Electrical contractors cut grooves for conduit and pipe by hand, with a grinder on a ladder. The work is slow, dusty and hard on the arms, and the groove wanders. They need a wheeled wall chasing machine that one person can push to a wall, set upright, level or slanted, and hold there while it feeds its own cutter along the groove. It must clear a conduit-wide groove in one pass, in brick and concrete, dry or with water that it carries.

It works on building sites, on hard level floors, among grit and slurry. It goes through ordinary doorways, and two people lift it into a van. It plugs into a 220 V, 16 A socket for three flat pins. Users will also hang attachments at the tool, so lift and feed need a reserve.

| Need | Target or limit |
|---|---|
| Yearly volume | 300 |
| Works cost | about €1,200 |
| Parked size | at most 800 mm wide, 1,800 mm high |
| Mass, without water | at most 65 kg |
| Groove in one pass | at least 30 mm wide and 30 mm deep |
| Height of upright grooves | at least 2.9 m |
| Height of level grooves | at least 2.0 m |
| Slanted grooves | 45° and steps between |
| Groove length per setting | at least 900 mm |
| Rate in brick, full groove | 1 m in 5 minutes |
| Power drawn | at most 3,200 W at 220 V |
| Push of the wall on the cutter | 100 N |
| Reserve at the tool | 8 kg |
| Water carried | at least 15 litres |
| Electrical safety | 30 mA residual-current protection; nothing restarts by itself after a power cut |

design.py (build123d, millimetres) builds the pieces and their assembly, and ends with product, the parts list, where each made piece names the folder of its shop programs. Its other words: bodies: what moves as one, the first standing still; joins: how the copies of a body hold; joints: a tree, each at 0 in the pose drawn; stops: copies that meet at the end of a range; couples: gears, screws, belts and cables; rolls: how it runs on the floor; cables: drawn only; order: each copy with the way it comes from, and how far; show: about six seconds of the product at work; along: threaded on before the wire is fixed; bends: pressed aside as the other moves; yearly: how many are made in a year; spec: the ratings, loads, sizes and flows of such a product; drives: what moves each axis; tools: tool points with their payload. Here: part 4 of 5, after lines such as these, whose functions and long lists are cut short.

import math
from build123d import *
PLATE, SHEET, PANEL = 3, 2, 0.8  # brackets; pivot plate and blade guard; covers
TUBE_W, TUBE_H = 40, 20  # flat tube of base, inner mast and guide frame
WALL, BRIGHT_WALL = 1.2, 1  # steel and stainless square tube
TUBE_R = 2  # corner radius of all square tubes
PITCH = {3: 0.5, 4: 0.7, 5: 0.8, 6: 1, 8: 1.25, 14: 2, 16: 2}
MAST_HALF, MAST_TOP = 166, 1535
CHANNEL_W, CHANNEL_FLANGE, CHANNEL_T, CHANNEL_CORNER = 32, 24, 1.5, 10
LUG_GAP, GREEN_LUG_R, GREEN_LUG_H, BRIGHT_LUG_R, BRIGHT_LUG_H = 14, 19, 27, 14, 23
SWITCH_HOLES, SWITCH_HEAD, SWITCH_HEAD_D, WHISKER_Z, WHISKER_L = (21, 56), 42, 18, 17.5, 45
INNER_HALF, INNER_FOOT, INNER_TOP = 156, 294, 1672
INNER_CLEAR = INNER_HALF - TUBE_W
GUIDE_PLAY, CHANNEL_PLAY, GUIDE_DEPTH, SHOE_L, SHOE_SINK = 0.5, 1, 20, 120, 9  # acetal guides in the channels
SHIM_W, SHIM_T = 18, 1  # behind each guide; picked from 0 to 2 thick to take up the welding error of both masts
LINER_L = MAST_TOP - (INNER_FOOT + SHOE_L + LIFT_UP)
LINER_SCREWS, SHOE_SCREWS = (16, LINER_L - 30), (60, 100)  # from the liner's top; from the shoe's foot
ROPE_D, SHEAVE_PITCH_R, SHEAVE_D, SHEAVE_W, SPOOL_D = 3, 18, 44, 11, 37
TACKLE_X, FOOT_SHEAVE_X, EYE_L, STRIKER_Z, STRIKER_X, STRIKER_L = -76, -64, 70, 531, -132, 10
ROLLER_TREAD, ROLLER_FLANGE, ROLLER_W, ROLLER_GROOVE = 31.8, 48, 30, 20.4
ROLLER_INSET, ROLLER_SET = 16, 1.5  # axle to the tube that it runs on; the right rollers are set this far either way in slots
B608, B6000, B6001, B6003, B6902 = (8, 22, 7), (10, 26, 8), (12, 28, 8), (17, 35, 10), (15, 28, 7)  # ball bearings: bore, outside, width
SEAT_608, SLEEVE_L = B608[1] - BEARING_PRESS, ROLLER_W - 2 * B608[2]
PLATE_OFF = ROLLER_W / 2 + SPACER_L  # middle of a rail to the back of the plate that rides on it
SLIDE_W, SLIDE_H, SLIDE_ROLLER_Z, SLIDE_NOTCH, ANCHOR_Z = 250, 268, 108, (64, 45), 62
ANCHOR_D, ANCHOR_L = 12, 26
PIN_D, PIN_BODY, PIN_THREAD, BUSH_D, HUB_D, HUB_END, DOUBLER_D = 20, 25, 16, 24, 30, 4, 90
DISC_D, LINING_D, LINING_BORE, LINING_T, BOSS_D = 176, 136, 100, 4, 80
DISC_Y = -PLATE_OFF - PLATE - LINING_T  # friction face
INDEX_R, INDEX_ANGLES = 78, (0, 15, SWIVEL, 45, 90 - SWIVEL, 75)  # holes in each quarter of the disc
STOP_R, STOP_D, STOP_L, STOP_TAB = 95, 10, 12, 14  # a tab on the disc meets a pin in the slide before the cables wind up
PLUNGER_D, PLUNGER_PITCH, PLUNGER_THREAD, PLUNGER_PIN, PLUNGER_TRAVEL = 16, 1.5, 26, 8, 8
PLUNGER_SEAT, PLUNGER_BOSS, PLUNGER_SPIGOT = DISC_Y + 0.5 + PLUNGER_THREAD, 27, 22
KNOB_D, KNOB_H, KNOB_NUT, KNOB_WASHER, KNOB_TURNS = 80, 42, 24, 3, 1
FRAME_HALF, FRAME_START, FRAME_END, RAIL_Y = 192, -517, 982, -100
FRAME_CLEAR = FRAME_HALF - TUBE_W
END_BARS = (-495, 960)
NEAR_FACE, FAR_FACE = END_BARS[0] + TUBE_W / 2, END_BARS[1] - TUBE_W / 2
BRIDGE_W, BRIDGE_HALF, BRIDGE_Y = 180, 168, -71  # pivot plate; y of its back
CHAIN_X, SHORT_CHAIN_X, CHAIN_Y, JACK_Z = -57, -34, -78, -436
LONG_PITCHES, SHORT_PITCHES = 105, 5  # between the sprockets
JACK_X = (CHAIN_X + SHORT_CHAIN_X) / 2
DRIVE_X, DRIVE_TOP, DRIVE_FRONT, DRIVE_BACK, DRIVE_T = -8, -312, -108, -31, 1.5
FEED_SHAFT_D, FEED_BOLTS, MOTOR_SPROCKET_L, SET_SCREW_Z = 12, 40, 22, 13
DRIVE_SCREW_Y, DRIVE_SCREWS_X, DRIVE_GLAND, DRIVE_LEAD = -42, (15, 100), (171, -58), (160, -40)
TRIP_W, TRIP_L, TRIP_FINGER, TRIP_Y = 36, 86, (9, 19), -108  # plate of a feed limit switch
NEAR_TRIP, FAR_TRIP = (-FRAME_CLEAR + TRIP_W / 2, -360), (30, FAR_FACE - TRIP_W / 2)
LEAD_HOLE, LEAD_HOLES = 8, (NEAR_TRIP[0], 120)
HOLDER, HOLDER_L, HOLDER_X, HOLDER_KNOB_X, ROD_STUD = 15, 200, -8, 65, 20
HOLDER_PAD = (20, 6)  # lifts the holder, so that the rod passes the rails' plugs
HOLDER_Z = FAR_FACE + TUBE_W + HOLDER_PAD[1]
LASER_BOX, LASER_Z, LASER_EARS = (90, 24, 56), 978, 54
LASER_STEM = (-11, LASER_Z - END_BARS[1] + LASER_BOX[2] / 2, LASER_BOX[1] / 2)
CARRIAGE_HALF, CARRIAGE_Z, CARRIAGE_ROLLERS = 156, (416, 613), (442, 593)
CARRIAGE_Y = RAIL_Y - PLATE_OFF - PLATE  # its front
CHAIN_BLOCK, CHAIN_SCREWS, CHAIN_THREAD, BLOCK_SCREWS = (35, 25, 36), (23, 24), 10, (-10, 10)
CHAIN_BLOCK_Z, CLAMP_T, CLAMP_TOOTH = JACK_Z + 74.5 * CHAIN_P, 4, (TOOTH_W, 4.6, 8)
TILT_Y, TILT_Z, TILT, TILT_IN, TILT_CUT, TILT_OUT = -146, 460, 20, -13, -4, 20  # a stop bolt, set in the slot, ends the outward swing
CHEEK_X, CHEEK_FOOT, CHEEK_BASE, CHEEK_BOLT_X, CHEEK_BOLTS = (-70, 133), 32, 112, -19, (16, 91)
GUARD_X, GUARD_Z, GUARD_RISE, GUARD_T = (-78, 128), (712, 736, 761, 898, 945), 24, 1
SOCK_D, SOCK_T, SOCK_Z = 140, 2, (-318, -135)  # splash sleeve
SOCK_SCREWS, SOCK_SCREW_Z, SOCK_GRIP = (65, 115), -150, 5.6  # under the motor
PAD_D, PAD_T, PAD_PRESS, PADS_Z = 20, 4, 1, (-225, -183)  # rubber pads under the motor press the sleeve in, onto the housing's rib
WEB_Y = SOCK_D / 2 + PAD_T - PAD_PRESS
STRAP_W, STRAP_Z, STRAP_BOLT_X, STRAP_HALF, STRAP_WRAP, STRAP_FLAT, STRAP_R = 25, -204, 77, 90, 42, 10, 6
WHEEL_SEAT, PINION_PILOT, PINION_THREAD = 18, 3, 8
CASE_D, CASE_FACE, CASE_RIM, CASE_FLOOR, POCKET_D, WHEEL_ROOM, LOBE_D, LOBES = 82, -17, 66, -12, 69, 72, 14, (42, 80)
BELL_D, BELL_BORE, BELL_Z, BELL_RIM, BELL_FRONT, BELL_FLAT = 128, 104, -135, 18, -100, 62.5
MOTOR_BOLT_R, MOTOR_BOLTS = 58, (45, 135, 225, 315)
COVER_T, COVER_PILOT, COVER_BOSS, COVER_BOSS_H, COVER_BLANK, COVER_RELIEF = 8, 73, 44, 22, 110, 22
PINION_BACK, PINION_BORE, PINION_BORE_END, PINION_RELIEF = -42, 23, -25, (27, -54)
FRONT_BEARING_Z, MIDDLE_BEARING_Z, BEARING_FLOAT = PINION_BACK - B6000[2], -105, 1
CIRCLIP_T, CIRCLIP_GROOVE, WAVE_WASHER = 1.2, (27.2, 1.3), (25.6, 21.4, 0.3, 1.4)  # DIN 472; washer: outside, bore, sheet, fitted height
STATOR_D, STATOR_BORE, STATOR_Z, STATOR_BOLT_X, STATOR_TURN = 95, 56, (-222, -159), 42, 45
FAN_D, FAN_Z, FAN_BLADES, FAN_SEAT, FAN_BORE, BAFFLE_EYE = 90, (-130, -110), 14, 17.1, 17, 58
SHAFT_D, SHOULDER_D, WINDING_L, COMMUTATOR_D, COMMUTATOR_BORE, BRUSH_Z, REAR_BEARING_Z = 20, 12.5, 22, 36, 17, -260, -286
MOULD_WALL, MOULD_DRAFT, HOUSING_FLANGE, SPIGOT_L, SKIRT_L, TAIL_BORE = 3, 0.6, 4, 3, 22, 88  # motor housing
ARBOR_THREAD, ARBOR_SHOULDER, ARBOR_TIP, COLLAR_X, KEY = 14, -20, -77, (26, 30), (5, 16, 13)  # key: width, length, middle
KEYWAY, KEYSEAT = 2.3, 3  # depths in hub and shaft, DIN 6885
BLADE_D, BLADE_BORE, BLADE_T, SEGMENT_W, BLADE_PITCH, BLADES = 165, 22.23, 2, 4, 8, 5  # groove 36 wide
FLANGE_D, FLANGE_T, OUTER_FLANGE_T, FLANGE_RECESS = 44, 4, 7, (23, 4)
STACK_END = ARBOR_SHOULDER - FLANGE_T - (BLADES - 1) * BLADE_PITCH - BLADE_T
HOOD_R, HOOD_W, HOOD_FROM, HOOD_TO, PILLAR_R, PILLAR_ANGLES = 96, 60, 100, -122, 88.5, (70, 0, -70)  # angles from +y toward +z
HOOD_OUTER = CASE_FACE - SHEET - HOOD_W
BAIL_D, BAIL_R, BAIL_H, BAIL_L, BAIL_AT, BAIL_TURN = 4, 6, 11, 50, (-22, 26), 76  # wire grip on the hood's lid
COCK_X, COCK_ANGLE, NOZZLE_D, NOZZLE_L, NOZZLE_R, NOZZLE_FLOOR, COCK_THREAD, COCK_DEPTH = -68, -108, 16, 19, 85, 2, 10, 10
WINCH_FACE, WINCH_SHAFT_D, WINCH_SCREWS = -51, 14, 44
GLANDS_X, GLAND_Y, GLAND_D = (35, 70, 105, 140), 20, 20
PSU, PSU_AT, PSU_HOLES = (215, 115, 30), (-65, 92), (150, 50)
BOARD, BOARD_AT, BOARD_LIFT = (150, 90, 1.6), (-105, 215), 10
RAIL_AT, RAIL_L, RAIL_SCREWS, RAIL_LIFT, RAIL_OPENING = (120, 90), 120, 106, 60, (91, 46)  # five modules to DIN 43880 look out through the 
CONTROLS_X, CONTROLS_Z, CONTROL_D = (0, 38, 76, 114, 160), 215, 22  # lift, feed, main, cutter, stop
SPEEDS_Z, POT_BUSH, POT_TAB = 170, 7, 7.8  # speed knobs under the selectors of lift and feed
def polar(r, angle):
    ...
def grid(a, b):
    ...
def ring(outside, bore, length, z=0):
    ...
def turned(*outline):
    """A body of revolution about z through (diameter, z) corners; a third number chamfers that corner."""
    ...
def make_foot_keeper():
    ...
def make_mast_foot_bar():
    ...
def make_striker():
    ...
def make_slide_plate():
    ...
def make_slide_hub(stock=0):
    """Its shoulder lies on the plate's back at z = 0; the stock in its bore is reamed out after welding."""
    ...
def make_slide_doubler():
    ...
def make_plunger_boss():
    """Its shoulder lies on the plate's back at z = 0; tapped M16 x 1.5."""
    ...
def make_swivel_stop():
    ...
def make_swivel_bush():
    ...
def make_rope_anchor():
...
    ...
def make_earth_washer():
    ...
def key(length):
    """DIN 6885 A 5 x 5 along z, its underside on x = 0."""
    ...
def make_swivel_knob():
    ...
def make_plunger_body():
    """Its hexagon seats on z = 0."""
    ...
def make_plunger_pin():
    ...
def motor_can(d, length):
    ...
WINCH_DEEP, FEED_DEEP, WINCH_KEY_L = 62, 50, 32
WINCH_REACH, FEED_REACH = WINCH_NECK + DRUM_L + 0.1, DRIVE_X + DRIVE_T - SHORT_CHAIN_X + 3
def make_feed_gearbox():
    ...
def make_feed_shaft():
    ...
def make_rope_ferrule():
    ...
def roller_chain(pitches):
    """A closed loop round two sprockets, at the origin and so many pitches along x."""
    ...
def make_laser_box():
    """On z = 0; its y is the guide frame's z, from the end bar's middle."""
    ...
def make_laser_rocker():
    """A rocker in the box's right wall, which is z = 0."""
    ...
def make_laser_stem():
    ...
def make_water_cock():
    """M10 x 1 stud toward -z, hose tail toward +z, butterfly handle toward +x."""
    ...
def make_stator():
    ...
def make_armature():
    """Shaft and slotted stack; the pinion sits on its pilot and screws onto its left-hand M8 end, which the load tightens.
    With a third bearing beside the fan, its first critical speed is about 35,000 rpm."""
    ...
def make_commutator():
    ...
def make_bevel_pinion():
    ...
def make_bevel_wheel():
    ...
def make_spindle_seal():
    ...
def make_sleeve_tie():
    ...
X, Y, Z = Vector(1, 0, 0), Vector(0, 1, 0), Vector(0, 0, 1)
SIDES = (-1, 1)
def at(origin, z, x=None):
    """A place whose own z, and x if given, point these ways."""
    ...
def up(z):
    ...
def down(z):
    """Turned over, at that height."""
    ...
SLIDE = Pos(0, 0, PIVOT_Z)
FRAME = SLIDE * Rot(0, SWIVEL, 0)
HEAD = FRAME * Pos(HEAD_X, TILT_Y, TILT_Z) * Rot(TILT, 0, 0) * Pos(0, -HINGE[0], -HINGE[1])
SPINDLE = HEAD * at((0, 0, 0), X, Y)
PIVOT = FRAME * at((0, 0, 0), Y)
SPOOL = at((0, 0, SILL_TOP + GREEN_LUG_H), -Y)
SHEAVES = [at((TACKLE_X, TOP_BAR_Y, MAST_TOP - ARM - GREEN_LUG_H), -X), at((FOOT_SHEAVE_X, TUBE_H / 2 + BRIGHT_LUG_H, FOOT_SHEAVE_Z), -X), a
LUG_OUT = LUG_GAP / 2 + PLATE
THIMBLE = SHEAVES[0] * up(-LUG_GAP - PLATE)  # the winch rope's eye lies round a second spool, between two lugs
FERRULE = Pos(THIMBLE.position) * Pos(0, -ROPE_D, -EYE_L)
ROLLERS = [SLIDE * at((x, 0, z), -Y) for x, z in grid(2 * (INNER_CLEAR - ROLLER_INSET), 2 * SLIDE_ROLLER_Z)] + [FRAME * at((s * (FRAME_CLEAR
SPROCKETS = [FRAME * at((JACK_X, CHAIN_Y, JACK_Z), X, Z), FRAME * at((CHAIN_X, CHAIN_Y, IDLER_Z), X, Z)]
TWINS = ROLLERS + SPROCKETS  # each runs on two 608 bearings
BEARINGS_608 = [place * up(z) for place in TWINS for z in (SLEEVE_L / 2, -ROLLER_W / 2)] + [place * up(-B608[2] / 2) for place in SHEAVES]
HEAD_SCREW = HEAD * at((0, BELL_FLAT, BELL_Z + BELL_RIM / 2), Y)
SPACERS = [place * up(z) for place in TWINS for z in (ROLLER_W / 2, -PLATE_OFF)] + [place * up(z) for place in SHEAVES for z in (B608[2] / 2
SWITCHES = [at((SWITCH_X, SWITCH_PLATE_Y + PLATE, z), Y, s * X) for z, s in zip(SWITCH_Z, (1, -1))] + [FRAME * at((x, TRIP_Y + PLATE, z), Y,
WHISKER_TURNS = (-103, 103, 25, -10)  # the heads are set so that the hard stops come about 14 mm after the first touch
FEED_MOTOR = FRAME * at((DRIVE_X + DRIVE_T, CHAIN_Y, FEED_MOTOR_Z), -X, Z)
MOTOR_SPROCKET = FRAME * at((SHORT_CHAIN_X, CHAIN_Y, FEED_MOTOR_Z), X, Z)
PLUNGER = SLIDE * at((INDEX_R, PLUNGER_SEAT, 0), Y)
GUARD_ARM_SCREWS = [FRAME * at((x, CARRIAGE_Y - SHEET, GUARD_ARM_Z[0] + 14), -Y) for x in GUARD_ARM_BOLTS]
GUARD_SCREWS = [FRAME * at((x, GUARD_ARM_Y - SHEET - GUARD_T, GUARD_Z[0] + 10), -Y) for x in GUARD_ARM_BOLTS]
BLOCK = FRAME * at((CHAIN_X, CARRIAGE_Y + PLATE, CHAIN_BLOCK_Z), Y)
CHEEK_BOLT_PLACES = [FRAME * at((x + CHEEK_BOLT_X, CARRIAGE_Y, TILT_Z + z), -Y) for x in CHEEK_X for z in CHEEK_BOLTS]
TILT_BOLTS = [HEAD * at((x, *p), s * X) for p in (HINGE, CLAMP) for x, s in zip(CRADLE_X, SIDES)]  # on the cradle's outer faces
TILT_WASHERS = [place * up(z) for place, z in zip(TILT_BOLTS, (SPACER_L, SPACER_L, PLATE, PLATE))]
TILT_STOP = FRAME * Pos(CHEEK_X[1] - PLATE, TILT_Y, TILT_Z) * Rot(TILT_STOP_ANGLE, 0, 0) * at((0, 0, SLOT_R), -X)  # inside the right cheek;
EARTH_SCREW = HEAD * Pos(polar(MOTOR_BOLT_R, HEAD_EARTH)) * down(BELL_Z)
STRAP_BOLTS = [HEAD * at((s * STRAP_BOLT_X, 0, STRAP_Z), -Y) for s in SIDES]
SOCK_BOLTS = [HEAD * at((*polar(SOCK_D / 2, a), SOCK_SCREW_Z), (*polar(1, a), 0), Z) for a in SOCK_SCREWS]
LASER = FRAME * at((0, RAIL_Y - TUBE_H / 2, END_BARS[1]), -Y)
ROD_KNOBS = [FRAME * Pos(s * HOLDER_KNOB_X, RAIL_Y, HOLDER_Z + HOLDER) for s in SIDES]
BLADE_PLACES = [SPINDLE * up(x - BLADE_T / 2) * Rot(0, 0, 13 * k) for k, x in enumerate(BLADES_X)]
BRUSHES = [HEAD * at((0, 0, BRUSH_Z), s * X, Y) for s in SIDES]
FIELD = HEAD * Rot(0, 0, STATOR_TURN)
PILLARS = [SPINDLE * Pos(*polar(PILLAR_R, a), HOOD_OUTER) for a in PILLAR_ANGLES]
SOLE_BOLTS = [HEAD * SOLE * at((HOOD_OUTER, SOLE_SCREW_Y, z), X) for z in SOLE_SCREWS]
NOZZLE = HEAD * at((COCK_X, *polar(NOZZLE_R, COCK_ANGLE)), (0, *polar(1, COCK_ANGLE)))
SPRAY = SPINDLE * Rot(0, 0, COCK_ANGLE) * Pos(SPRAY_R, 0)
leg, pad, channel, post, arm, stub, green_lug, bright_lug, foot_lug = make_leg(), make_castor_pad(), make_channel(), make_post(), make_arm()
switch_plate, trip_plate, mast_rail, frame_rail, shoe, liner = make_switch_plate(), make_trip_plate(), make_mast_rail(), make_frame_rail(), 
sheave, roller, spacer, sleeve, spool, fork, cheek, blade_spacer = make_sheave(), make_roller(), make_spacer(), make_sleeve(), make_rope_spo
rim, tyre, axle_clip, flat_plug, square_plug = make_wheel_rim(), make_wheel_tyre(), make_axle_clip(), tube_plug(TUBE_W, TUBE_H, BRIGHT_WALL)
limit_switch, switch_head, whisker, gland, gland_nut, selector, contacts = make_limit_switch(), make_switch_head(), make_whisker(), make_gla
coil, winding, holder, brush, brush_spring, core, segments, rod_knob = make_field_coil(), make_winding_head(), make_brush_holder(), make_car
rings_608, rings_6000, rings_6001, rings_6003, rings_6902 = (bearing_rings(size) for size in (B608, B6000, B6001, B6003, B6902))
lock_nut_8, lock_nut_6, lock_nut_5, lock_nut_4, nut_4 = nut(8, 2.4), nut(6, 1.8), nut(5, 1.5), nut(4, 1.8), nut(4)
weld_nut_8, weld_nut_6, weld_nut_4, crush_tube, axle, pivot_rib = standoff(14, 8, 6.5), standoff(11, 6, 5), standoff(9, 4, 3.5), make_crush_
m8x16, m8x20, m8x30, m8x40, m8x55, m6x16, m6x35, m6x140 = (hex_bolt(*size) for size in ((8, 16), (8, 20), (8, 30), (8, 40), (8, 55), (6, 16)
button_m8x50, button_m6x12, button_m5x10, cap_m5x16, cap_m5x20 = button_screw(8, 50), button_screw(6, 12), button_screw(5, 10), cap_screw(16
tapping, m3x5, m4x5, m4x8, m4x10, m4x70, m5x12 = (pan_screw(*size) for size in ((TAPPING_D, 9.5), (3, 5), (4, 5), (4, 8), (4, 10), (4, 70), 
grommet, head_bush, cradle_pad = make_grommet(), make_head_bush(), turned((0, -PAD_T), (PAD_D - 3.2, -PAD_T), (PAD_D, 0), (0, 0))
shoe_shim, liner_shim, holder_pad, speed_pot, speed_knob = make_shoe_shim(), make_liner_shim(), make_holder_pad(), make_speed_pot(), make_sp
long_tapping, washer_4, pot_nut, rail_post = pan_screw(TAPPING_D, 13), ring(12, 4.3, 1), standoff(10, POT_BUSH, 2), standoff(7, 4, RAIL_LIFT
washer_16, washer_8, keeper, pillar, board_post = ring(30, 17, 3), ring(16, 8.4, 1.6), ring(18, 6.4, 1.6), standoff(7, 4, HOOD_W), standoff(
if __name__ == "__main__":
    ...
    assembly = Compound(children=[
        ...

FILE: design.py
        at((-INNER_CLEAR, 0, INNER_FOOT + TUBE_W / 2), X, Z) * make_mast_foot_bar(),  # Mast foot bar-1
        *[SHEAVES[1] * Rot(0, 0, -90) * Pos(0, -BRIGHT_LUG_H, z) * foot_lug for z in (LUG_GAP / 2, -LUG_OUT)],  # Foot lug
        *[SHEAVES[2] * Pos(0, -BRIGHT_LUG_H, z) * bright_lug for z in (LUG_GAP / 2, -LUG_OUT)],  # Bright lug
        at((STRIKER_X, TUBE_H / 2, STRIKER_Z), -X, Z) * make_striker(),  # Striker-1
        Pos(FOOT_SHEAVE_X, TUBE_H / 2, INNER_FOOT + TUBE_R) * make_foot_keeper(),  # Foot keeper-1
        *[at((s * INNER_HALF, 0, INNER_FOOT), Z, s * X) * shoe_shim for s in SIDES],  # Shoe shim
        *[at((s * (INNER_HALF + SHIM_T), 0, INNER_FOOT), Z, s * X) * shoe for s in SIDES],  # Guide shoe
        *[at((s * (INNER_HALF + SHIM_T + PLATE), 0, INNER_FOOT + z), s * X) * long_tapping for s in SIDES for z in SHOE_SCREWS],  # Shoe screw
        *[at((s * (INNER_HALF + GUIDE_PLAY), 0, MAST_TOP - LINER_L), Z, s * X) * liner for s in SIDES],  # Guide liner
        *[at((s * (MAST_HALF - CHANNEL_T - SHIM_T), 0, MAST_TOP - LINER_L), Z, s * X) * liner_shim for s in SIDES],  # Liner shim
        *[at((s * MAST_HALF, 0, MAST_TOP - z), s * X) * m4x8 for s in SIDES for z in LINER_SCREWS],  # Liner screw
        *[place * flat_plug for place in [Pos(s * (INNER_HALF - TUBE_W / 2), 0, INNER_TOP) for s in SIDES] + [FRAME * Pos(s * (FRAME_HALF - TUBE_W / 2), RAIL_Y) * end for end in (down(FRAME_START), up(FRAME_END)) for s in SIDES]],  # Tube plug
        *[place * sheave for place in SHEAVES],  # Sheave
        *[place * spool for place in (SPOOL, THIMBLE)],  # Rope spool
        FERRULE * make_rope_ferrule(),  # Rope ferrule-1
        SHEAVES[0] * up(LUG_OUT) * hex_bolt(8, 50),  # Tackle bolt-1
        *[place * up(LUG_OUT) * m8x30 for place in (*SHEAVES[1:], SPOOL)],  # Sheave bolt
        *[place * down(-LUG_OUT - extra) * lock_nut_8 for place, extra in zip((*SHEAVES, SPOOL), (LUG_GAP + PLATE, 0, 0, 0))],  # Sheave nut
        *[place * roller for place in ROLLERS],  # Roller
        *[place * rings_608[0] for place in BEARINGS_608],  # Inner ring 608
        *[place * rings_608[1] for place in BEARINGS_608],  # Outer ring 608
        *[place * spacer for place in SPACERS + TILT_BOLTS[:2]],  # Spacer
        *[place * up(-SLEEVE_L / 2) * sleeve for place in TWINS],  # Sleeve
        *[place * down(-PLATE_OFF) * button_m8x50 for place in ROLLERS],  # Roller screw
        *[place * up(PLATE_OFF + PLATE) * lock_nut_8 for place in TWINS],  # Roller nut
        SLIDE * at((0, -PLATE_OFF, 0), -Y) * make_slide_plate(),  # Slide plate-1
        SLIDE * at((0, -PLATE_OFF, 0), Y) * make_slide_hub(),  # Slide hub-1
        SLIDE * at((0, -PLATE_OFF - PLATE, 0), Y) * make_swivel_bush(),  # Swivel bush-1
        SLIDE * at((-SHEAVE_PITCH_R, -PLATE_OFF, ANCHOR_Z), Y) * make_rope_anchor(),  # Rope anchor-1
        SLIDE * Pos(-SHEAVE_PITCH_R, 0) * down(ANCHOR_Z - ANCHOR_D / 2) * ring(7, ROPE_D, 8),  # Rope stop-1
        SLIDE * at((0, -PLATE_OFF, 0), Y) * make_slide_doubler(),  # Slide doubler-1
        SLIDE * at((INDEX_R, -PLATE_OFF, 0), Y) * make_plunger_boss(),  # Plunger boss-1
        SLIDE * at((-STOP_R, -PLATE_OFF, 0), -Y) * make_swivel_stop(),  # Swivel stop-1
        PLUNGER * make_plunger_body(),  # Plunger body-1
        PLUNGER * make_plunger_pin(),  # Plunger pin-1
        SLIDE * at((0, DISC_Y, 0), Y) * ring(LINING_D, LINING_BORE, LINING_T),  # Friction lining-1
        *[FRAME * Pos(s * (FRAME_HALF - TUBE_W / 2), RAIL_Y, FRAME_START) * frame_rail for s in SIDES],  # Frame rail
        FRAME * at((-FRAME_CLEAR, RAIL_Y, END_BARS[0]), X, -Z) * make_frame_end_bar(),  # Frame end bar-1
        FRAME * at((-FRAME_CLEAR, RAIL_Y, END_BARS[1]), X, -Z) * make_frame_laser_bar(),  # Frame laser bar-1
        *[FRAME * Pos(p) * grommet for p in [(x, RAIL_Y, NEAR_FACE) for x in LEAD_HOLES] + [(*DRIVE_LEAD, DRIVE_TOP - DRIVE_T)]],  # Grommet
        FRAME * Pos(0, BRIDGE_Y) * make_pivot_plate(),  # Pivot plate-1
        PIVOT * down(BRIDGE_Y - SHEET) * make_pivot_boss(),  # Pivot boss-1
        PIVOT * up(BRIDGE_Y) * make_pivot_hub(),  # Pivot hub-1
        *[FRAME * Pos(0, BRIDGE_Y, z) * pivot_rib for z in (-BOSS_D / 2 - SHEET, BOSS_D / 2)],  # Pivot rib
        PIVOT * make_pivot_pin(),  # Pivot pin-1
        PIVOT * down(DISC_Y) * make_swivel_disc(),  # Swivel disc-1
        PIVOT * up(HUB_END) * washer_16,  # Knob washer-1
        PIVOT * up(HUB_END + KNOB_WASHER) * make_swivel_knob(),  # Swivel knob-1
        *[FRAME * place * fork for place in (Pos(JACK_X, CHAIN_Y, NEAR_FACE), Pos(CHAIN_X, CHAIN_Y, FAR_FACE) * Rot(0, 180, 0))],  # Chain fork
        SPROCKETS[0] * make_double_sprocket(),  # Double sprocket-1
        SPROCKETS[1] * make_idler_sprocket(),  # Idler sprocket-1
        *[place * down(-PLATE_OFF - PLATE) * m8x55 for place in SPROCKETS],  # Sprocket bolt
        SPROCKETS[0] * up(CHAIN_X - JACK_X) * roller_chain(LONG_PITCHES),  # Feed chain-1
        SPROCKETS[0] * up(SHORT_CHAIN_X - JACK_X) * roller_chain(SHORT_PITCHES),  # Motor chain-1
        FRAME * make_drive_box(),  # Drive box-1
        FRAME * make_drive_lid(),  # Drive lid-1
        *[FRAME * Pos(x, DRIVE_SCREW_Y, DRIVE_TOP) * tapping for x in DRIVE_SCREWS_X],  # Drive lid screw
        FEED_MOTOR * make_feed_gearbox(),  # Feed gearbox-1
        FEED_MOTOR * at((-30, 18, -FEED_DEEP / 2), -X) * motor_can(46, 64),  # Feed motor-1
        FEED_MOTOR * make_feed_shaft(),  # Feed shaft-1
        *[FEED_MOTOR * Pos(x, y, DRIVE_T) * button_m5x10 for x, y in grid(FEED_BOLTS, FEED_BOLTS)],  # Feed motor screw
        MOTOR_SPROCKET * make_motor_sprocket(),  # Motor sprocket-1
        MOTOR_SPROCKET * at((0, FEED_SHAFT_D / 2 - 1 + 8, SET_SCREW_Z), Y) * turned((0, -8), (6, -8, 0.6), (6, 0), (3, 0), (3, -3), (0, -3)),  # Set screw-1
        *[place * up(-PLATE) * trip_plate for place in SWITCHES[2:]],  # Trip plate
        *[place * limit_switch for place in SWITCHES],  # Limit switch
        *[place * Pos(0, SWITCH_HEAD) * switch_head for place in SWITCHES],  # Switch head
        *[place * Pos(0, SWITCH_HEAD) * Rot(0, 0, turn) * whisker for place, turn in zip(SWITCHES, WHISKER_TURNS)],  # Whisker
        *[place * Pos(x, y) * down(-PLATE) * m4x8 for place in SWITCHES for x, y in grid(*SWITCH_HOLES)],  # Switch screw
        *[FRAME * at((s * HOLDER_KNOB_X, RAIL_Y, HOLDER_Z - HOLDER_PAD[1] / 2), X, Z) * holder_pad for s in SIDES],  # Holder pad
        FRAME * at((HOLDER_X - HOLDER_L / 2, RAIL_Y, HOLDER_Z + HOLDER / 2), X, Z) * make_rod_holder(),  # Rod holder-1
        *[place * weld_nut_6 for place in ROD_KNOBS],  # Holder nut
        *[place * up(ROD_STUD + BRIGHT_WALL - HOLDER) * rod_knob for place in ROD_KNOBS],  # Rod knob
        LASER * make_laser_box(),  # Laser box-1
        LASER * at(LASER_STEM, Y) * make_laser_stem(),  # Laser head-1
        LASER * at((LASER_BOX[0] / 2, LASER_Z - END_BARS[1], LASER_BOX[1] / 2), X) * make_laser_rocker(),  # Laser rocker-1
        *[LASER * Pos(s * LASER_EARS, 0, SHEET) * tapping for s in SIDES],  # Laser screw
        FRAME * at((0, CARRIAGE_Y + PLATE, 0), -Y) * make_carriage_plate(),  # Carriage plate-1
        BLOCK * make_chain_block(),  # Chain block-1
        BLOCK * up(CHAIN_BLOCK[1]) * make_chain_clamp(),  # Chain clamp-1
        *[BLOCK * Pos(x, y, CHAIN_BLOCK[1] + CLAMP_T) * m5x12 for x, y in grid(*CHAIN_SCREWS)],  # Chain screw
        *[BLOCK * Pos(0, y) * down(-PLATE) * m5x12 for y in BLOCK_SCREWS],  # Block screw
        *[FRAME * Pos(x, TILT_Y, TILT_Z) * cheek for x in CHEEK_X],  # Cheek
        *[place * down(-PLATE) * m8x16 for place in CHEEK_BOLT_PLACES],  # Cheek bolt
        *[place * up(PLATE) * lock_nut_8 for place in CHEEK_BOLT_PLACES],  # Cheek nut
        FRAME * make_guard_arm(),  # Guard arm-1
        *[place * m5x12 for place in GUARD_ARM_SCREWS],  # Guard arm screw
        *[place * down(-SHEET - PLATE) * lock_nut_5 for place in GUARD_ARM_SCREWS],  # Guard arm nut
        FRAME * make_splash_guard(),  # Splash guard-1
        *[place * m4x10 for place in GUARD_SCREWS],  # Guard screw
        *[place * down(-GUARD_T - SHEET) * lock_nut_4 for place in GUARD_SCREWS],  # Guard nut
        HEAD * make_cradle(),  # Cradle-1
        *[place * down(-PLATE) * weld_nut_8 for place in TILT_BOLTS],  # Cradle nut
        *[place * washer_8 for place in TILT_WASHERS],  # Tilt washer
        *[place * up(1.6) * m8x16 for place in TILT_WASHERS],  # Tilt bolt
        TILT_STOP * down(-PLATE - 1.6) * hex_bolt(8, 25),  # Tilt stop bolt-1
        TILT_STOP * down(-PLATE) * washer_8,  # Tilt stop washer-1
        TILT_STOP * up(WEB_Y - BELL_FLAT) * lock_nut_8,  # Tilt stop nut-1
        HEAD * up(STRAP_Z) * make_strap(),  # Strap-1
        *[place * up(-STRAP_EAR_Y) * m6x140 for place in STRAP_BOLTS],  # Strap bolt
        *[place * down(-WEB_Y - PLATE) * lock_nut_6 for place in STRAP_BOLTS],  # Strap nut
        *[place * head_bush for place in (HEAD_SCREW, TILT_STOP)],  # Head bush
        HEAD_SCREW * up(WEB_Y - BELL_FLAT + PLATE) * hex_bolt(8, 25),  # Head bolt-1
        *[HEAD * at((0, WEB_Y, z), Y) * cradle_pad for z in PADS_Z],  # Cradle pad
        HEAD * make_gear_case(),  # Gear case-1
        SPINDLE * up(CASE_RIM) * make_gear_cover(),  # Gear cover-1
        *[SPINDLE * Pos(x, y, CASE_RIM + COVER_T) * cap_m5x20 for x, y in grid(*LOBES)],  # Cover screw
        SPINDLE * up(CASE_FACE) * make_spindle_seal(),  # Spindle seal-1
        SPINDLE * up(-B6003[2]) * rings_6003[0],  # Inner ring 6003-1
        SPINDLE * up(-B6003[2]) * rings_6003[1],  # Outer ring 6003-1
        SPINDLE * up(CASE_RIM + COVER_T) * rings_6001[0],  # Inner ring 6001-1
        SPINDLE * up(CASE_RIM + COVER_T) * rings_6001[1],  # Outer ring 6001-1
        SPINDLE * make_spindle(),  # Spindle-1
        SPINDLE * Pos(WHEEL_SEAT / 2 - KEYSEAT, 0, KEY[2]) * key(KEY[1]),  # Spindle key-1
        SPINDLE * make_bevel_wheel(),  # Bevel wheel-1
        SPINDLE * down(ARBOR_SHOULDER) * make_blade_hub(),  # Blade hub-1
        *[place * core for place in BLADE_PLACES],  # Blade core
        *[place * segments for place in BLADE_PLACES],  # Blade segments
        *[place * down(0) * blade_spacer for place in BLADE_PLACES[:-1]],  # Blade spacer
        SPINDLE * down(STACK_END) * make_blade_flange(),  # Blade flange-1
        SPINDLE * down(STACK_END - OUTER_FLANGE_T) * nut(ARBOR_THREAD),  # Arbor nut-1
        HEAD * down(0) * make_bevel_pinion(),  # Bevel pinion-1
        HEAD * make_armature(),  # Armature-1
        *[HEAD * end * winding for end in (up(STATOR_Z[1]), down(STATOR_Z[0]))],  # Armature winding
        HEAD * up(BRUSH_Z) * make_commutator(),  # Commutator-1
        HEAD * up(FAN_Z[0]) * make_fan(),  # Fan-1
        *[HEAD * up(z) * rings_6000[0] for z in (FRONT_BEARING_Z, REAR_BEARING_Z)],  # Inner ring 6000
        *[HEAD * up(z) * rings_6000[1] for z in (FRONT_BEARING_Z, REAR_BEARING_Z)],  # Outer ring 6000
        HEAD * down(FRONT_BEARING_Z) * make_bearing_clip(),  # Bearing clip-1
        HEAD * up(MIDDLE_BEARING_Z) * rings_6902[0],  # Inner ring 6902-1
        HEAD * up(MIDDLE_BEARING_Z) * rings_6902[1],  # Outer ring 6902-1
        HEAD * up(REAR_BEARING_Z - WAVE_WASHER[3]) * make_wave_washer(),  # Wave washer-1
        HEAD * up(BELL_Z + SPIGOT_L) * make_fan_baffle(),  # Fan baffle-1
        EARTH_SCREW * make_earth_washer(),  # Earth washer-1
        EARTH_SCREW * up(0.9) * m4x8,  # Earth screw-1
        HEAD * make_motor_housing(),  # Motor housing-1
        FIELD * make_stator(),  # Stator-1
        *[FIELD * Rot(0, 0, turn) * coil for turn in (0, 180)],  # Field coil
        *[FIELD * Pos(s * STATOR_BOLT_X, 0) * down(STATOR_Z[0] - MOULD_WALL) * nut_4 for s in SIDES],  # Stator nut
        *[FIELD * Pos(s * STATOR_BOLT_X, 0, STATOR_Z[1]) * m4x70 for s in SIDES],  # Stator screw
        *[place * holder for place in BRUSHES],  # Brush holder
        *[place * brush for place in BRUSHES],  # Carbon brush
        *[place * brush_spring for place in BRUSHES],  # Brush spring
        *[HEAD * Pos(polar(MOTOR_BOLT_R, a)) * down(BELL_Z - HOUSING_FLANGE) * cap_m5x16 for a in MOTOR_BOLTS],  # Motor screw
        HEAD * up(SOCK_Z[0]) * make_splash_sleeve(),  # Splash sleeve-1
        *[place * m4x10 for place in SOCK_BOLTS],  # Sleeve screw
        *[place * down(-SOCK_GRIP) * nut_4 for place in SOCK_BOLTS],  # Sleeve nut
        HEAD * up(SOCK_Z[1] - 10) * make_sleeve_tie(),  # Sleeve tie-1
        SPINDLE * up(CASE_FACE - SHEET) * make_hood_back(),  # Hood back-1
        SPINDLE * up(HOOD_OUTER) * make_hood_band(),  # Hood band-1
        SPINDLE * up(HOOD_OUTER - SHEET) * make_hood_lid(),  # Hood lid-1
        SPINDLE * Pos(BAIL_AT) * Rot(0, 0, BAIL_TURN) * down(HOOD_OUTER - SHEET) * make_lid_bail(),  # Lid bail-1
        *[SPINDLE * Pos(x, y) * down(CASE_FACE - SHEET) * button_m5x10 for x, y in grid(*LOBES)],  # Hood screw
        *[place * pillar for place in PILLARS],  # Hood pillar
        *[place * end * m4x8 for end in (up(HOOD_W + SHEET), down(-SHEET)) for place in PILLARS],  # Pillar screw
        NOZZLE * make_nozzle(),  # Nozzle-1
        SPRAY * make_spray_pipe(),  # Spray pipe-1
        NOZZLE * up(NOZZLE_L) * Rot(0, 0, 90) * make_water_cock(),  # Water cock-1
        HEAD * SOLE * make_sole(),  # Sole-1
        *[place * down(-2 * SHEET) * m4x10 for place in SOLE_BOLTS],  # Sole screw
        *[place * lock_nut_4 for place in SOLE_BOLTS],  # Sole nut
    ])


# ---- The product
GREEN, BRIGHT, ZINC, BLACK = "#5cc437 paint", "stainless steel", "zinc steel", "black plastic"
STEEL, THIN, INOX, TURNING, ALU, ALU_SHEET = "mild steel S235", "steel DC01", "stainless steel 304", "free-cutting steel 11SMnPb30", "aluminium 6061-T6", "aluminium 5052-H32"
FEED_BACK = NEAR_TRIP[1] + TRIP_L / 2 + TRIP_FINGER[1] + math.sqrt((ROLLER_TREAD / 2) ** 2 - (ROLLER_INSET - TRIP_FINGER[0]) ** 2) - CARRIAGE_ROLLERS[0]
FEED_ON = FAR_FACE - ROLLER_TREAD / 2 - CARRIAGE_ROLLERS[1]


def spot(place, *point):
    return list((place * Pos(*point)).position) if point else list(place.position)


def way(place, direction=Z):
    return list((place * Pos(direction)).position - place.position)


def named(piece, *numbers):
    return [f"{piece}-{k}" for k in numbers]


def first(count, *pieces):
    return [f"{piece}-{k + 1}" for piece in pieces for k in range(count)]


def made(material, finish, *pieces):
    return {piece: {"folder": piece.lower().replace(" ", "_"), "material": material, "finish": finish} for piece in pieces}


def standard(name, *pieces, finish=ZINC):
    return {piece: {"bought": name, "finish": finish} for piece in pieces}


def unit(name, **parts):
    """A bought unit: each part's material, finish, grams and, if it has them, threads."""
    return {piece.replace("_", " "): {"bought": name, "material": p[0], "finish": p[1], "grams": p[2], **({"threads": p[3]} if p[3:] else {})} for piece, p in parts.items()}


def thread(male, d, start, end, pitch=None):
    return {"male": male, "d": d, "pitch": pitch or PITCH[d], "from": start, "to": end}


def tapped(d, points, depth):
    return [thread(False, d, [x, y, 0], [x, y, depth]) for x, y in points]


CONTROL_THREAD, CONTROL_NUT = [thread(True, CONTROL_D, [0, 0, 0], [0, 0, -13], 1.5)], [thread(False, CONTROL_D, [0, 0, 0], [0, 0, 13], 1.5)]
pieces = {
    **made(STEEL, GREEN, "Leg", "Front bar", "Rear bar", "Can bar", "Castor pad", "Channel", "Sill", "Post", "Arm", "Winch bar", "Top stub", "Top bar", "Green lug", "Switch plate", "Rod eye", "Cable hook",
           "Can stay", "Top keeper", "Swivel stop", "Crush tube", "Axle", "Winch bracket", "Slide plate", "Slide hub", "Slide doubler", "Plunger boss", "Rope anchor", "Carriage plate", "Cheek", "Guard arm", "Cradle", "Strap"),
    **made(THIN, GREEN, "Box tray", "Box shell", "Box door", "Box lid", "Splash guard", "Can tray"),
    **made(INOX, BRIGHT, "Gauge rod", "Handle", "Mast rail", "Mast head bar", "Mast foot bar", "Bright lug", "Foot lug", "Striker", "Frame rail", "Frame end bar", "Frame laser bar", "Pivot plate", "Pivot boss", "Pivot pin",
           "Swivel disc", "Chain fork", "Drive box", "Drive lid", "Trip plate", "Rod holder", "Pivot hub", "Pivot rib", "Holder pad", "Rod leg", "Foot keeper"),
    **made(TURNING, ZINC, "Sheave", "Rope spool", "Spacer", "Sleeve", "Head bush", "Blade hub", "Blade flange"),
    **made("steel C45", "blackened steel", "Double sprocket", "Idler sprocket", "Motor sprocket", "Chain clamp"),
    **made("alloy steel 42CrMo4", "steel", "Spindle"),
    **made(ALU, "aluminium", "Drum", "Chain block", "Gear cover", "Blade spacer", "Nozzle", "Spray pipe"),
    **made(ALU_SHEET, "aluminium", "Hood back", "Hood band", "Hood lid", "Lid bail", "Fan baffle", "Drum well", "Shoe shim", "Liner shim"),
    **made("aluminium A356", "aluminium", "Gear case"),
    **made(STEEL, "black paint", "Sole"),
    **made("phosphor bronze", "bronze", "Swivel bush"),
    **made("acetal (POM)", "#1c3fa8 plastic", "Roller"),
    **made("acetal (POM)", BLACK, "Guide shoe", "Guide liner"),
    **made("PA6-GF30 V0", BLACK, "Motor housing", "Fan"),
    **made("PP", "#1d4a32 plastic", "Splash sleeve"),
    **made("FR4", "green", "Relay board"),
    **standard("ISO4017 M8x16", "Cheek bolt", "Tilt bolt"), **standard("ISO4017 M8x20", "Pad bolt"), **standard("ISO4017 M8x25", "Head bolt", "Tilt stop bolt"), **standard("ISO4017 M8x30", "Sheave bolt"), **standard("ISO4017 M8x40", "Leg bolt"),
    **standard("ISO4017 M8x50", "Tackle bolt"), **standard("ISO4017 M8x55", "Sprocket bolt"), **standard("ISO4017 M6x16", "Earth stud"), **standard("ISO4017 M6x35", "Handle bolt"),
    **standard("ISO4017 M8x35", "Winch bolt"), **standard("ISO4017 M6x140", "Strap bolt"), **standard("ISO4762 M5x20", "Cover screw"), **standard("ISO4762 M5x16", "Motor screw"), **standard("ISO4026 M6x8", "Set screw"),
    **standard("ISO7380 M8x50", "Roller screw"), **standard("ISO7380 M6x12", "Keeper screw", "Winch screw"), **standard("ISO7380 M5x10", "Feed motor screw", "Hood screw"),
    **standard("ISO7045 M3x5", "Board screw"), **standard("ISO7045 M4x5", "Supply screw"), **standard("ISO7045 M4x8", "Rail screw", "Liner screw", "Switch screw", "Pillar screw", "Panel screw", "Earth screw"),
    **standard("FOOT 20x4", "Cradle pad", finish="black rubber"), **standard("ISO7045 M4x10", "Guard screw", "Sleeve screw", "Sole screw", "Window screw"), **standard("ISO7045 M5x12", "Guard arm screw", "Chain screw", "Block screw"),
    **standard("TAPPING 4.2x9.5", "Box screw", "Drive lid screw", "Laser screw", "Well screw", "Can strap screw"), **standard("TAPPING 4.2x13", "Shoe screw"),
    **standard("ISO7040 M8", "Castor nut", "Sheave nut", "Roller nut", "Cheek nut", "Tilt stop nut"), **standard("ISO7040 M6", "Handle nut", "Earth nut", "Strap nut"),
    **standard("ISO7040 M5", "Guard arm nut"), **standard("ISO10511 M4", "Guard nut", "Sole nut"), **standard("ISO4032 M4", "Stator nut", "Sleeve nut"), **standard("ISO4035 M14", "Arbor nut"),
    **standard("ISO7089 M16", "Axle washer", "Knob washer"), **standard("ISO7089 M8", "Tilt washer", "Tilt stop washer"), **standard("DIN6799 12", "Axle clip"),
    **{f"{part} ring {size}": {"bought": f"BEARING {size}"} for size in (608, 6000, 6001, 6003, 6902) for part in ("Inner", "Outer")},
    **unit("motor through screw M4 x 70, pan head, cross recess", Stator_screw=("steel", ZINC, 6, [thread(True, 4, [0, 0, -50], [0, 0, -70])])),
    **unit("hexagon weld nut DIN 929 M8", Cradle_nut=("steel", GREEN, 5, tapped(8, [(0, 0)], 6.5))),
    **unit("hexagon weld nut DIN 929 M8", Winch_nut=("steel", GREEN, 5, tapped(8, [(0, 0)], 6.5))),
    **unit("hexagon weld nut DIN 929 M4", Panel_nut=("steel", GREEN, 1.2, tapped(4, [(0, 0)], 3.5))),
    **unit("hexagon weld nut DIN 929 M6, A2", Holder_nut=(INOX, BRIGHT, 2.6, tapped(6, [(0, 0)], 5))),
    **unit("large washer ISO7093 M6", Keeper_washer=("steel", ZINC, 2.8)),
    **unit("large washer ISO7093 M4", Can_strap_washer=("steel", ZINC, 0.8)),
    **unit("spring lock washer M4, DIN 127 B, 4.1 x 7.6 x 0.9", Earth_washer=(ZINC, ZINC, 0.2)),
    **unit("bore circlip DIN 472 26 x 1.2, groove 27.2 x 1.3", Bearing_clip=("spring steel", "blackened steel", 1.6)),
    **unit("wave spring washer for bearing 6000, 25.6 x 21.4 x 0.3, 40 N", Wave_washer=("spring steel", "steel", 0.4)),
    **unit("R-clip 2 mm, for 8 to 10 mm pin, DIN11024, stainless A2", Rod_clip=("spring steel", BRIGHT, 2.4)),
    **unit("parallel key DIN6885 A 5 x 5 x 32", Drum_key=("steel C45", "steel", 6)),
    **unit("parallel key DIN6885 A 5 x 5 x 16", Spindle_key=("steel C45", "steel", 3)),
    **unit("hexagon standoff M3 x 10", Board_post=("brass", "brass", 1.7, tapped(3, [(0, 0)], BOARD_LIFT))),
    **unit("hexagon standoff M4 x 60", Hood_pillar=("steel", ZINC, 14, tapped(4, [(0, 0)], HOOD_W)), Rail_post=("steel", ZINC, 14, tapped(4, [(0, 0)], RAIL_LIFT))),
    **unit("tube end plug 40 x 20", Tube_plug=("polyethylene", BLACK, 5)),

    **unit("tube end plug 30 x 30", Arm_plug=("polyethylene", BLACK, 5)),
    **unit("star knob 80, M16 through bush", Swivel_knob=("PA6-GF30", BLACK, 150, tapped(PIN_THREAD, [(0, 0)], KNOB_NUT))),
    **unit("star knob 32, M6x20 stud, DIN 6336", Rod_knob=("PA6-GF30", BLACK, 15, [thread(True, 6, [0, 0, 0], [0, 0, -ROD_STUD])])),
    **unit("index plunger M16x1.5, pin 8, travel 8, spring return", Plunger_body=(ZINC, ZINC, 35, [thread(True, PLUNGER_D, [0, 0, -1], [0, 0, -PLUNGER_THREAD], PLUNGER_PITCH)]), Plunger_pin=("steel pin, blackened, with a pa6 knob", "black", 35)),
    **unit("swivel castor, top plate 92 x 64, 100 x 32 polyurethane, 100 kg", Castor_plate=(ZINC, ZINC, 170), Castor_fork=(ZINC, ZINC, 240), Castor_wheel=("PP", "light grey plastic", 80), Castor_tread=("polyurethane", "#7a1f24 plastic", 100)),
    **unit("fixed castor with foot brake, top plate 92 x 64, 100 x 32 polyurethane, 100 kg", Rear_castor_bracket=(ZINC, ZINC, 410), Rear_castor_wheel=("PP", "#d2392b plastic", 80), Rear_castor_tread=("polyurethane", "#d2392b plastic", 100)),
    **unit("pneumatic wheel 250 x 76, plastic rim, bore 16, 100 kg", Wheel_rim=("PP", "#c0281e plastic", 220), Wheel_tyre=("rubber", "black rubber", 750)),
    **unit("water can 20 l", Water_can=("HDPE", "#e9e7dc plastic", 900), Can_cap=("HDPE", "#e9e7dc plastic", 12)),
    **unit("lashing strap 25 x 550 with cam buckle and two eyelets, 1.2 kN", Can_strap=("polyester webbing", "black", 16), Strap_buckle=("zinc", "black paint", 30)),
    **unit("submersible pump 24 V 15 W, 4 l/min, 5 m", Pump=("ABS", BLACK, 120)),
    **unit("brass cock M10 x 1 with 6 mm hose tail", Water_cock=("brass", "brass", 45, [thread(True, COCK_THREAD, [0, 0, 0], [0, 0, -8], 1)])),
    **unit("mains plug 250 V 16 A, three flat pins, GB 1002", Mains_plug=("PVC", BLACK, 90)),
    **unit("warning tag on the cord", Cord_tag=("PP", "yellow plastic", 3)),
    **unit("cable gland M20 x 1.5, cable 7 to 13 mm, IP68", Gland=("PA6", BLACK, 11, [thread(True, GLAND_D, [0, 0, 0], [0, 0, -8], 1.5)]), Gland_nut=("PA6", BLACK, 2, [thread(False, GLAND_D, [0, 0, 0], [0, 0, 5], 1.5)])),
    **unit("cable grommet for an 8 mm hole, bore 5", Grommet=("rubber EPDM", "black rubber", 0.3)),
    **unit("cable tie 4.8 x 500", Sleeve_tie=("PA6", "white plastic", 4)),
    **unit("enclosed power supply 24 V 350 W, 14.6 A, 215 x 115 x 30", Power_supply=("aluminium", "aluminium", 760, tapped(4, grid(*PSU_HOLES), 6))),
    **unit("DIN rail TS 35 x 7.5", DIN_rail=("steel", ZINC, 41)),
    **unit("residual-current circuit breaker 230 V C16, 30 mA, two poles, with DIN rail clip", Breaker=("PA6 V0", "white plastic", 190)),
    **unit("contactor 230 V 40 A, two poles and an auxiliary contact, with DIN rail clip", Contactor=("PA6 V0", "grey plastic", 210)),
    **unit("overcurrent relay 230 V, 1.6 to 16 A, delay 0.1 to 10 s, one NC contact, with DIN rail clip", Overload_relay=("PA6 V0", "grey plastic", 62)),
    **unit("hinged window for five DIN modules, with gasket, IP65", Breaker_window=("PC", "grey plastic", 45), Breaker_flap=("PC", "clear", 15)),
    **unit("rotary potentiometer 16 mm, 100k linear, M7, with knob 20 x 16", Speed_pot=(ZINC, ZINC, 6.5, [thread(True, POT_BUSH, [0, 0, 0], [0, 0, 7], 0.75)]),
           Pot_nut=("brass", "nickel", 0.8, [thread(False, POT_BUSH, [0, 0, 0], [0, 0, 2], 0.75)]), Speed_knob=("ABS", BLACK, 4.6)),
    **unit("selector switch 22 mm, three positions, 2 NO and 2 NC", Selector=("PA6", BLACK, 18, CONTROL_THREAD), Selector_contacts=("PA6", "grey plastic", 40, CONTROL_NUT)),
    **unit("selector switch 22 mm, three positions, spring return to the middle, 1 NO and 1 NC, 230 V 6 A", Main_switch=("PA6", BLACK, 18, CONTROL_THREAD), Main_contacts=("PA6", "grey plastic", 34, CONTROL_NUT)),
    **unit("rotary cam switch 25 A 0-1-2 for a 22 mm hole, two poles, one NC and one NO contact", Cutter_switch=("PA6", BLACK, 18, CONTROL_THREAD), Cutter_contacts=("PA6", BLACK, 70, CONTROL_NUT)),
    **unit("mushroom stop switch for a 22 mm hole, latching, two NC contacts, 230 V 6 A", Stop_button=("PA6", "red plastic", 30, CONTROL_THREAD), Stop_contacts=("PA6", "grey plastic", 34, CONTROL_NUT)),
    **unit("limit switch with spring leaf lever, 5 A 250 V, IP65", Limit_switch=("PA6", "grey plastic", 75, tapped(4, grid(*SWITCH_HOLES), 8)), Switch_head=("zinc", "#7db4dc paint", 20), Whisker=("spring steel", "steel", 1.1)),
    **unit("line laser 5 mW with its battery box", Laser_box=("ABS", "#f0e6c8 plastic", 110, [thread(False, 6, list(LASER_STEM), list(Vector(LASER_STEM) - 14 * Y))]),
           Laser_head=("aluminium", "nickel", 12, [thread(True, 6, [0, 0, 0], [0, 0, -12])]), Laser_rocker=("ABS", "red plastic", 0.5)),
    **unit("worm gear motor 24 V 120 W, 7 rpm, 35 N m, self-locking, with spring brake", Winch_gearbox=("aluminium", "aluminium", 1000, tapped(6, grid(WINCH_SCREWS, WINCH_SCREWS), -12)), Winch_motor=("steel", "black paint", 1400),
           Winch_shaft=("steel", "steel", 210, [thread(False, 6, [0, 0, WINCH_REACH], [0, 0, WINCH_REACH - 14])])),
    **unit("worm gear motor 24 V 60 W, 12 rpm, 8 N m, self-locking", Feed_gearbox=("aluminium", "aluminium", 480, tapped(5, grid(FEED_BOLTS, FEED_BOLTS), -12)), Feed_motor=("steel", "nickel", 420), Feed_shaft=("steel", "steel", 120)),
    **unit("wire rope 3 mm 7 x 19, 5.3 kN", Rope_turns=("steel", "steel", 35)),
    **unit("swage stop for 3 mm wire rope", Rope_stop=("copper", "copper", 2)),
    **unit("swage ferrule for 3 mm wire rope, EN 13411-3", Rope_ferrule=("aluminium", "aluminium", 1)),
    **unit("roller chain 081, 1/2 x 1/8, 220 pitches", Feed_chain=("steel", "blackened steel", 832)),
    **unit("roller chain 081, 1/2 x 1/8, 20 pitches", Motor_chain=("steel", "blackened steel", 76)),
    **unit("friction lining ring 136 x 100 x 4", Friction_lining=("phenolic laminate", "dark brown", 46)),
    **unit("universal motor 220 V 3000 W, 18000 rpm, frameless set, stator 95 x 63", Stator=("electrical steel", "steel", 1650), Field_coil=("copper", "copper", 220), Armature_winding=("copper", "copper", 130), Commutator=("copper", "copper", 110),
           Armature=("electrical steel", "steel", 1330, [thread(True, 8, [0, 0, PINION_BACK + PINION_PILOT], [0, 0, PINION_BACK + PINION_PILOT + PINION_THREAD])])),
    **unit("motor carbon brush 7 x 17 x 17 with spring, holder and cap", Brush_holder=("bakelite", BLACK, 18), Carbon_brush=("carbon graphite", "black", 3.4), Brush_spring=("spring steel", "steel", 0.8)),
    **unit("rotary shaft seal 17 x 30 x 5, type A, nbr", Spindle_seal=("rubber NBR", "black rubber", 5)),
    **unit("spiral bevel pinion, module 1.5, 12 teeth, case-hardened, left-hand thread", Bevel_pinion=("steel", "steel", 20, [thread(False, 8, [0, 0, -PINION_BACK - PINION_PILOT - 0.5], [0, 0, -PINION_BACK - PINION_PILOT - PINION_THREAD - 2])])),
    **unit("spiral bevel wheel, module 1.5, 45 teeth, case-hardened", Bevel_wheel=("steel", "steel", 230)),
    **unit("segmented diamond blade 165 x 22.23", Blade_core=("steel", "#5b86a8 paint", 245), Blade_segments=("bronze", "#d8b79c paint", 100)),
}
for piece in ("Whisker", "Brush spring", "Sleeve tie", "Wave washer", "Bearing clip", "Rod clip"):
    pieces[piece]["flexible"] = True
pieces["Spindle"]["threads"] = [thread(True, ARBOR_THREAD, [0, 0, ARBOR_TIP], [0, 0, ARBOR_SHOULDER - 4])]
pieces["Plunger boss"]["threads"] = [thread(False, PLUNGER_D, [0, 0, -PLATE], [0, 0, PLUNGER_SEAT + PLATE_OFF], PLUNGER_PITCH)]
pieces["Blade hub"]["threads"] = tapped(ARBOR_THREAD, [(0, 0)], ARBOR_SHOULDER - STACK_END - 0.5)

# Copies that come in sets: the rollers and sprockets on two bearings each, the sheaves on one.
TWIN_WHEELS = first(8, "Roller") + ["Double sprocket-1", "Idler sprocket-1"]
TWIN_BODIES = [f"slide roller {k}" for k in (1, 2, 3, 4)] + [f"carriage roller {k}" for k in (1, 2, 3, 4)] + ["double sprocket", "idler"]
TWIN_CARRIERS = ["slide"] * 4 + ["carriage"] * 4 + ["frame"] * 2
SHEAVE_BODIES, SHEAVE_CARRIERS = ("top sheave", "foot sheave", "head sheave"), ("trolley", "mast", "mast")
SIDE_NAMES = ("left", "right")


def twin_axles(*numbers):
    return [copy for k in numbers for copy in named("Inner ring 608", 2 * k - 1, 2 * k) + named("Spacer", 2 * k - 1, 2 * k) + [f"Sleeve-{k}", f"Roller nut-{k}", f"Roller screw-{k}" if k <= 8 else f"Sprocket bolt-{k - 8}"]]


def switch(k):
    return [f"{part}-{k}" for part in ("Limit switch", "Switch head", "Whisker")]


def bearing(size, k=1):
    return [f"Inner ring {size}-{k}", f"Outer ring {size}-{k}"]


bodies = {
    "trolley": [],
    "mast": first(2, "Mast rail", "Guide shoe", "Shoe shim", "Tube plug", "Sheave bolt", "Bright lug", "Foot lug") + first(1, "Mast head bar", "Mast foot bar", "Striker", "Foot keeper") + first(4, "Shoe screw") + named("Sheave nut", 2, 3) + named("Inner ring 608", 22, 23) + named("Spacer", 23, 24, 25, 26),
    "slide": first(1, "Slide plate", "Slide hub", "Swivel bush", "Slide doubler", "Rope anchor", "Rope stop", "Friction lining", "Plunger boss", "Plunger body", "Swivel stop") + twin_axles(1, 2, 3, 4),
    "index pin": ["Plunger pin-1"],
    "frame": first(2, "Frame rail", "Pivot rib", "Chain fork", "Holder pad", "Drive lid screw", "Trip plate", "Holder nut", "Rod knob", "Laser screw") + first(3, "Grommet") + first(4, "Feed motor screw") + twin_axles(9, 10) + switch(3) + switch(4) + named("Switch screw", *range(9, 17)) + named("Tube plug", 3, 4, 5, 6)
    + first(1, "Frame end bar", "Frame laser bar", "Pivot plate", "Pivot boss", "Pivot hub", "Pivot pin", "Swivel disc", "Knob washer", "Feed chain", "Motor chain", "Drive box", "Drive lid", "Feed gearbox", "Feed motor", "Rod holder", "Laser box", "Laser head", "Laser rocker")
    + ["Keeper washer-2", "Keeper screw-2", "Gland-5", "Gland nut-5"],
    "swivel knob": ["Swivel knob-1"],
    "breaker flap": ["Breaker flap-1"],
    "plug": ["Mains plug-1"],
    "tag": ["Cord tag-1"],
    "carriage": first(1, "Carriage plate", "Chain block", "Chain clamp", "Guard arm", "Splash guard") + first(2, "Cheek", "Block screw", "Guard arm screw", "Guard arm nut", "Guard screw", "Guard nut") + first(4, "Chain screw", "Cheek bolt", "Cheek nut") + twin_axles(5, 6, 7, 8)
    + first(1, "Tilt stop bolt", "Tilt stop washer", "Tilt stop nut") + ["Head bush-2"],
    "head": first(1, "Cradle", "Strap", "Head bush", "Head bolt", "Gear case", "Gear cover", "Spindle seal", "Outer ring 6003", "Outer ring 6001", "Motor housing", "Stator", "Splash sleeve", "Sleeve tie", "Hood back", "Hood band", "Hood lid", "Nozzle", "Water cock", "Sole")
    + first(1, "Outer ring 6902", "Bearing clip", "Wave washer", "Fan baffle", "Earth washer", "Earth screw", "Spray pipe", "Lid bail")
    + first(2, "Strap bolt", "Strap nut", "Outer ring 6000", "Field coil", "Stator nut", "Stator screw", "Brush holder", "Carbon brush", "Brush spring", "Sole screw", "Sole nut", "Cradle pad", "Sleeve screw", "Sleeve nut")
    + first(4, "Cradle nut", "Tilt washer", "Tilt bolt", "Cover screw", "Motor screw", "Hood screw") + first(3, "Hood pillar") + first(6, "Pillar screw") + named("Spacer", 27, 28) + ["Gland-6", "Gland nut-6"],
    "spindle": first(1, "Spindle", "Spindle key", "Bevel wheel", "Inner ring 6003", "Inner ring 6001", "Blade hub", "Blade flange", "Arbor nut") + first(BLADES, "Blade core", "Blade segments") + first(BLADES - 1, "Blade spacer"),
    "armature": first(1, "Armature", "Commutator", "Fan", "Bevel pinion", "Inner ring 6902") + first(2, "Armature winding", "Inner ring 6000"),
    "drum": first(1, "Winch shaft", "Drum key", "Drum", "Rope turns", "Keeper washer", "Keeper screw"),
    "motor sprocket": first(1, "Feed shaft", "Motor sprocket", "Set screw"),
    **{body: [wheel] + named("Outer ring 608", 2 * k + 1, 2 * k + 2) for k, (body, wheel) in enumerate(zip(TWIN_BODIES, TWIN_WHEELS))},
    **{body: [f"Sheave-{k + 1}", f"Outer ring 608-{k + 21}"] for k, body in enumerate(SHEAVE_BODIES)},
    **{f"{side} {body}": [f"{part}-{k + 1}" for part in parts] for k, side in enumerate(SIDE_NAMES)
       for body, parts in (("castor", ["Castor fork"]), ("front wheel", ["Castor wheel", "Castor tread"]), ("rear wheel", ["Rear castor wheel", "Rear castor tread"]), ("transport wheel", ["Wheel rim", "Wheel tyre"]))},
}


def joined(how, copy, *others):
    return [[copy, other, how] for other in others]


# MIG welds on the green steel, TIG welds on stainless steel and aluminium, projection welds on the nuts; heat-resistant epoxy holds lining and brush holders.
# Screws that shake in tapped metal are set with medium thread locker, all but the tilt bolts; the cut itself tightens blade hub and arbor nut.
# Strap and handle bolts are only drawn snug, and their lock nuts keep them so.
joins = [
    *[j for k in (1, 2) for j in (
        *joined("weld", f"Leg-{k}", "Front bar-1", "Rear bar-1", "Can bar-1", f"Castor pad-{k}", f"Castor pad-{k + 2}", f"Post-{k}", f"Axle-{k}", *named("Crush tube", 2 * k - 1, 2 * k, 2 * k + 3, 2 * k + 4)),
        *joined("weld", f"Channel-{k}", "Front bar-1", "Sill-1", f"Arm-{k}", f"Top stub-{k}"),
        *joined("weld", f"Arm-{k}", f"Post-{k}", "Winch bar-1"),
        *joined("weld", "Top bar-1", f"Top stub-{k}", f"Green lug-{k + 2}"),
        [f"Green lug-{k}", "Sill-1", "weld"], [f"Switch plate-{k}", "Channel-1", "weld"], [f"Arm plug-{k}", f"Arm-{k}", "press"],
        *joined("weld", f"Mast rail-{k}", "Mast head bar-1", "Mast foot bar-1"),
        [f"Foot lug-{k}", "Mast foot bar-1", "weld"], [f"Bright lug-{k}", "Mast head bar-1", "weld"], [f"Tube plug-{k}", f"Mast rail-{k}", "press"],
        *joined("weld", f"Frame rail-{k}", "Frame end bar-1", "Frame laser bar-1", "Pivot plate-1"),
        *joined("press", f"Frame rail-{k}", f"Tube plug-{k + 2}", f"Tube plug-{k + 4}"),
        [f"Holder nut-{k}", "Rod holder-1", "weld"], [f"Grommet-{k}", "Frame end bar-1", "press"],
        ["Winch bar-1", f"Crush tube-{k + 8}", "weld"], ["Winch bracket-1", f"Winch nut-{k}", "weld"], *joined("weld", f"Pivot rib-{k}", "Pivot plate-1", "Pivot hub-1"),
        ["Motor housing-1", f"Brush holder-{k}", "glue"], *joined("weld", f"Holder pad-{k}", "Frame laser bar-1", "Rod holder-1"))],
    *joined("weld", "Top bar-1", "Green lug-5", "Top keeper-1"), ["Foot keeper-1", "Mast foot bar-1", "weld"], *joined("weld", "Can stay-1", "Front bar-1", "Can bar-1"), *joined("weld", "Can tray-1", "Can bar-1", "Rear bar-1"),
    *joined("weld", "Channel-2", "Rod eye-1", "Cable hook-1"), ["Striker-1", "Mast rail-1", "weld"],
    ["Water can-1", "Can tray-1", "rests"], ["Pump-1", "Water can-1", "rests"],
    ["Gauge rod-1", "Front bar-1", "rests"], ["Rod leg-1", "Front bar-1", "rests"], ["Rod clip-1", "Gauge rod-1", "clamp"],
    *joined("clamp", "DIN rail-1", "Breaker-1", "Contactor-1", "Overload relay-1"), ["Rope turns-1", "Drum-1", "linked"],
    *joined("weld", "Box shell-1", *first(8, "Panel nut")), *joined("weld", "Box door-1", *named("Panel nut", 9, 10, 11, 12)),
    *joined("weld", "Slide plate-1", "Slide hub-1", "Slide doubler-1", "Plunger boss-1", "Rope anchor-1", "Swivel stop-1"), ["Slide doubler-1", "Slide hub-1", "weld"], ["Swivel bush-1", "Slide hub-1", "press"], ["Friction lining-1", "Slide plate-1", "glue"],
    *joined("weld", "Pivot pin-1", "Pivot plate-1", "Pivot boss-1", "Swivel disc-1"), ["Pivot boss-1", "Pivot plate-1", "weld"], *joined("weld", "Pivot hub-1", "Pivot plate-1", "Swivel disc-1"),
    *joined("weld", "Frame end bar-1", "Chain fork-1", "Drive box-1"), *joined("weld", "Frame laser bar-1", "Chain fork-2", "Trip plate-2"),
    ["Drive box-1", "Frame rail-2", "weld"], ["Grommet-3", "Drive lid-1", "press"], ["Trip plate-1", "Frame rail-1", "weld"],
    *[[wheel, ring_, "press"] for k, wheel in enumerate(TWIN_WHEELS) for ring_ in named("Outer ring 608", 2 * k + 1, 2 * k + 2)],
    *[[f"Sheave-{k}", f"Outer ring 608-{k + 20}", "press"] for k in (1, 2, 3)],
    *joined("weld", "Cradle-1", *first(4, "Cradle nut")), *joined("weld", "Hood band-1", "Hood back-1", "Nozzle-1"), *joined("weld", "Spray pipe-1", "Hood back-1", "Nozzle-1"), ["Lid bail-1", "Hood lid-1", "weld"],
    *joined("press", "Gear case-1", "Spindle seal-1", "Outer ring 6003-1", "Outer ring 6000-1"), ["Outer ring 6001-1", "Gear cover-1", "press"],
    *joined("press", "Spindle-1", "Inner ring 6003-1", "Inner ring 6001-1", "Bevel wheel-1"), *joined("press", "Armature-1", "Fan-1", "Inner ring 6902-1", "Inner ring 6000-2"),
    ["Sleeve tie-1", "Splash sleeve-1", "tie"],
    *joined("glue", "Cradle-1", *first(2, "Cradle pad")),
]


def joint(name, kind, on, moves, place, **more):
    return {"name": name, "type": kind, "on": on, "moves": moves, "at": spot(place), "axis": way(place), **more}


def free(body, on, place):
    return joint(body, "hinge", on, body, place)


SWIVEL_FREE = {"swivel knob": 360 * KNOB_TURNS, "index pin": PLUNGER_TRAVEL}
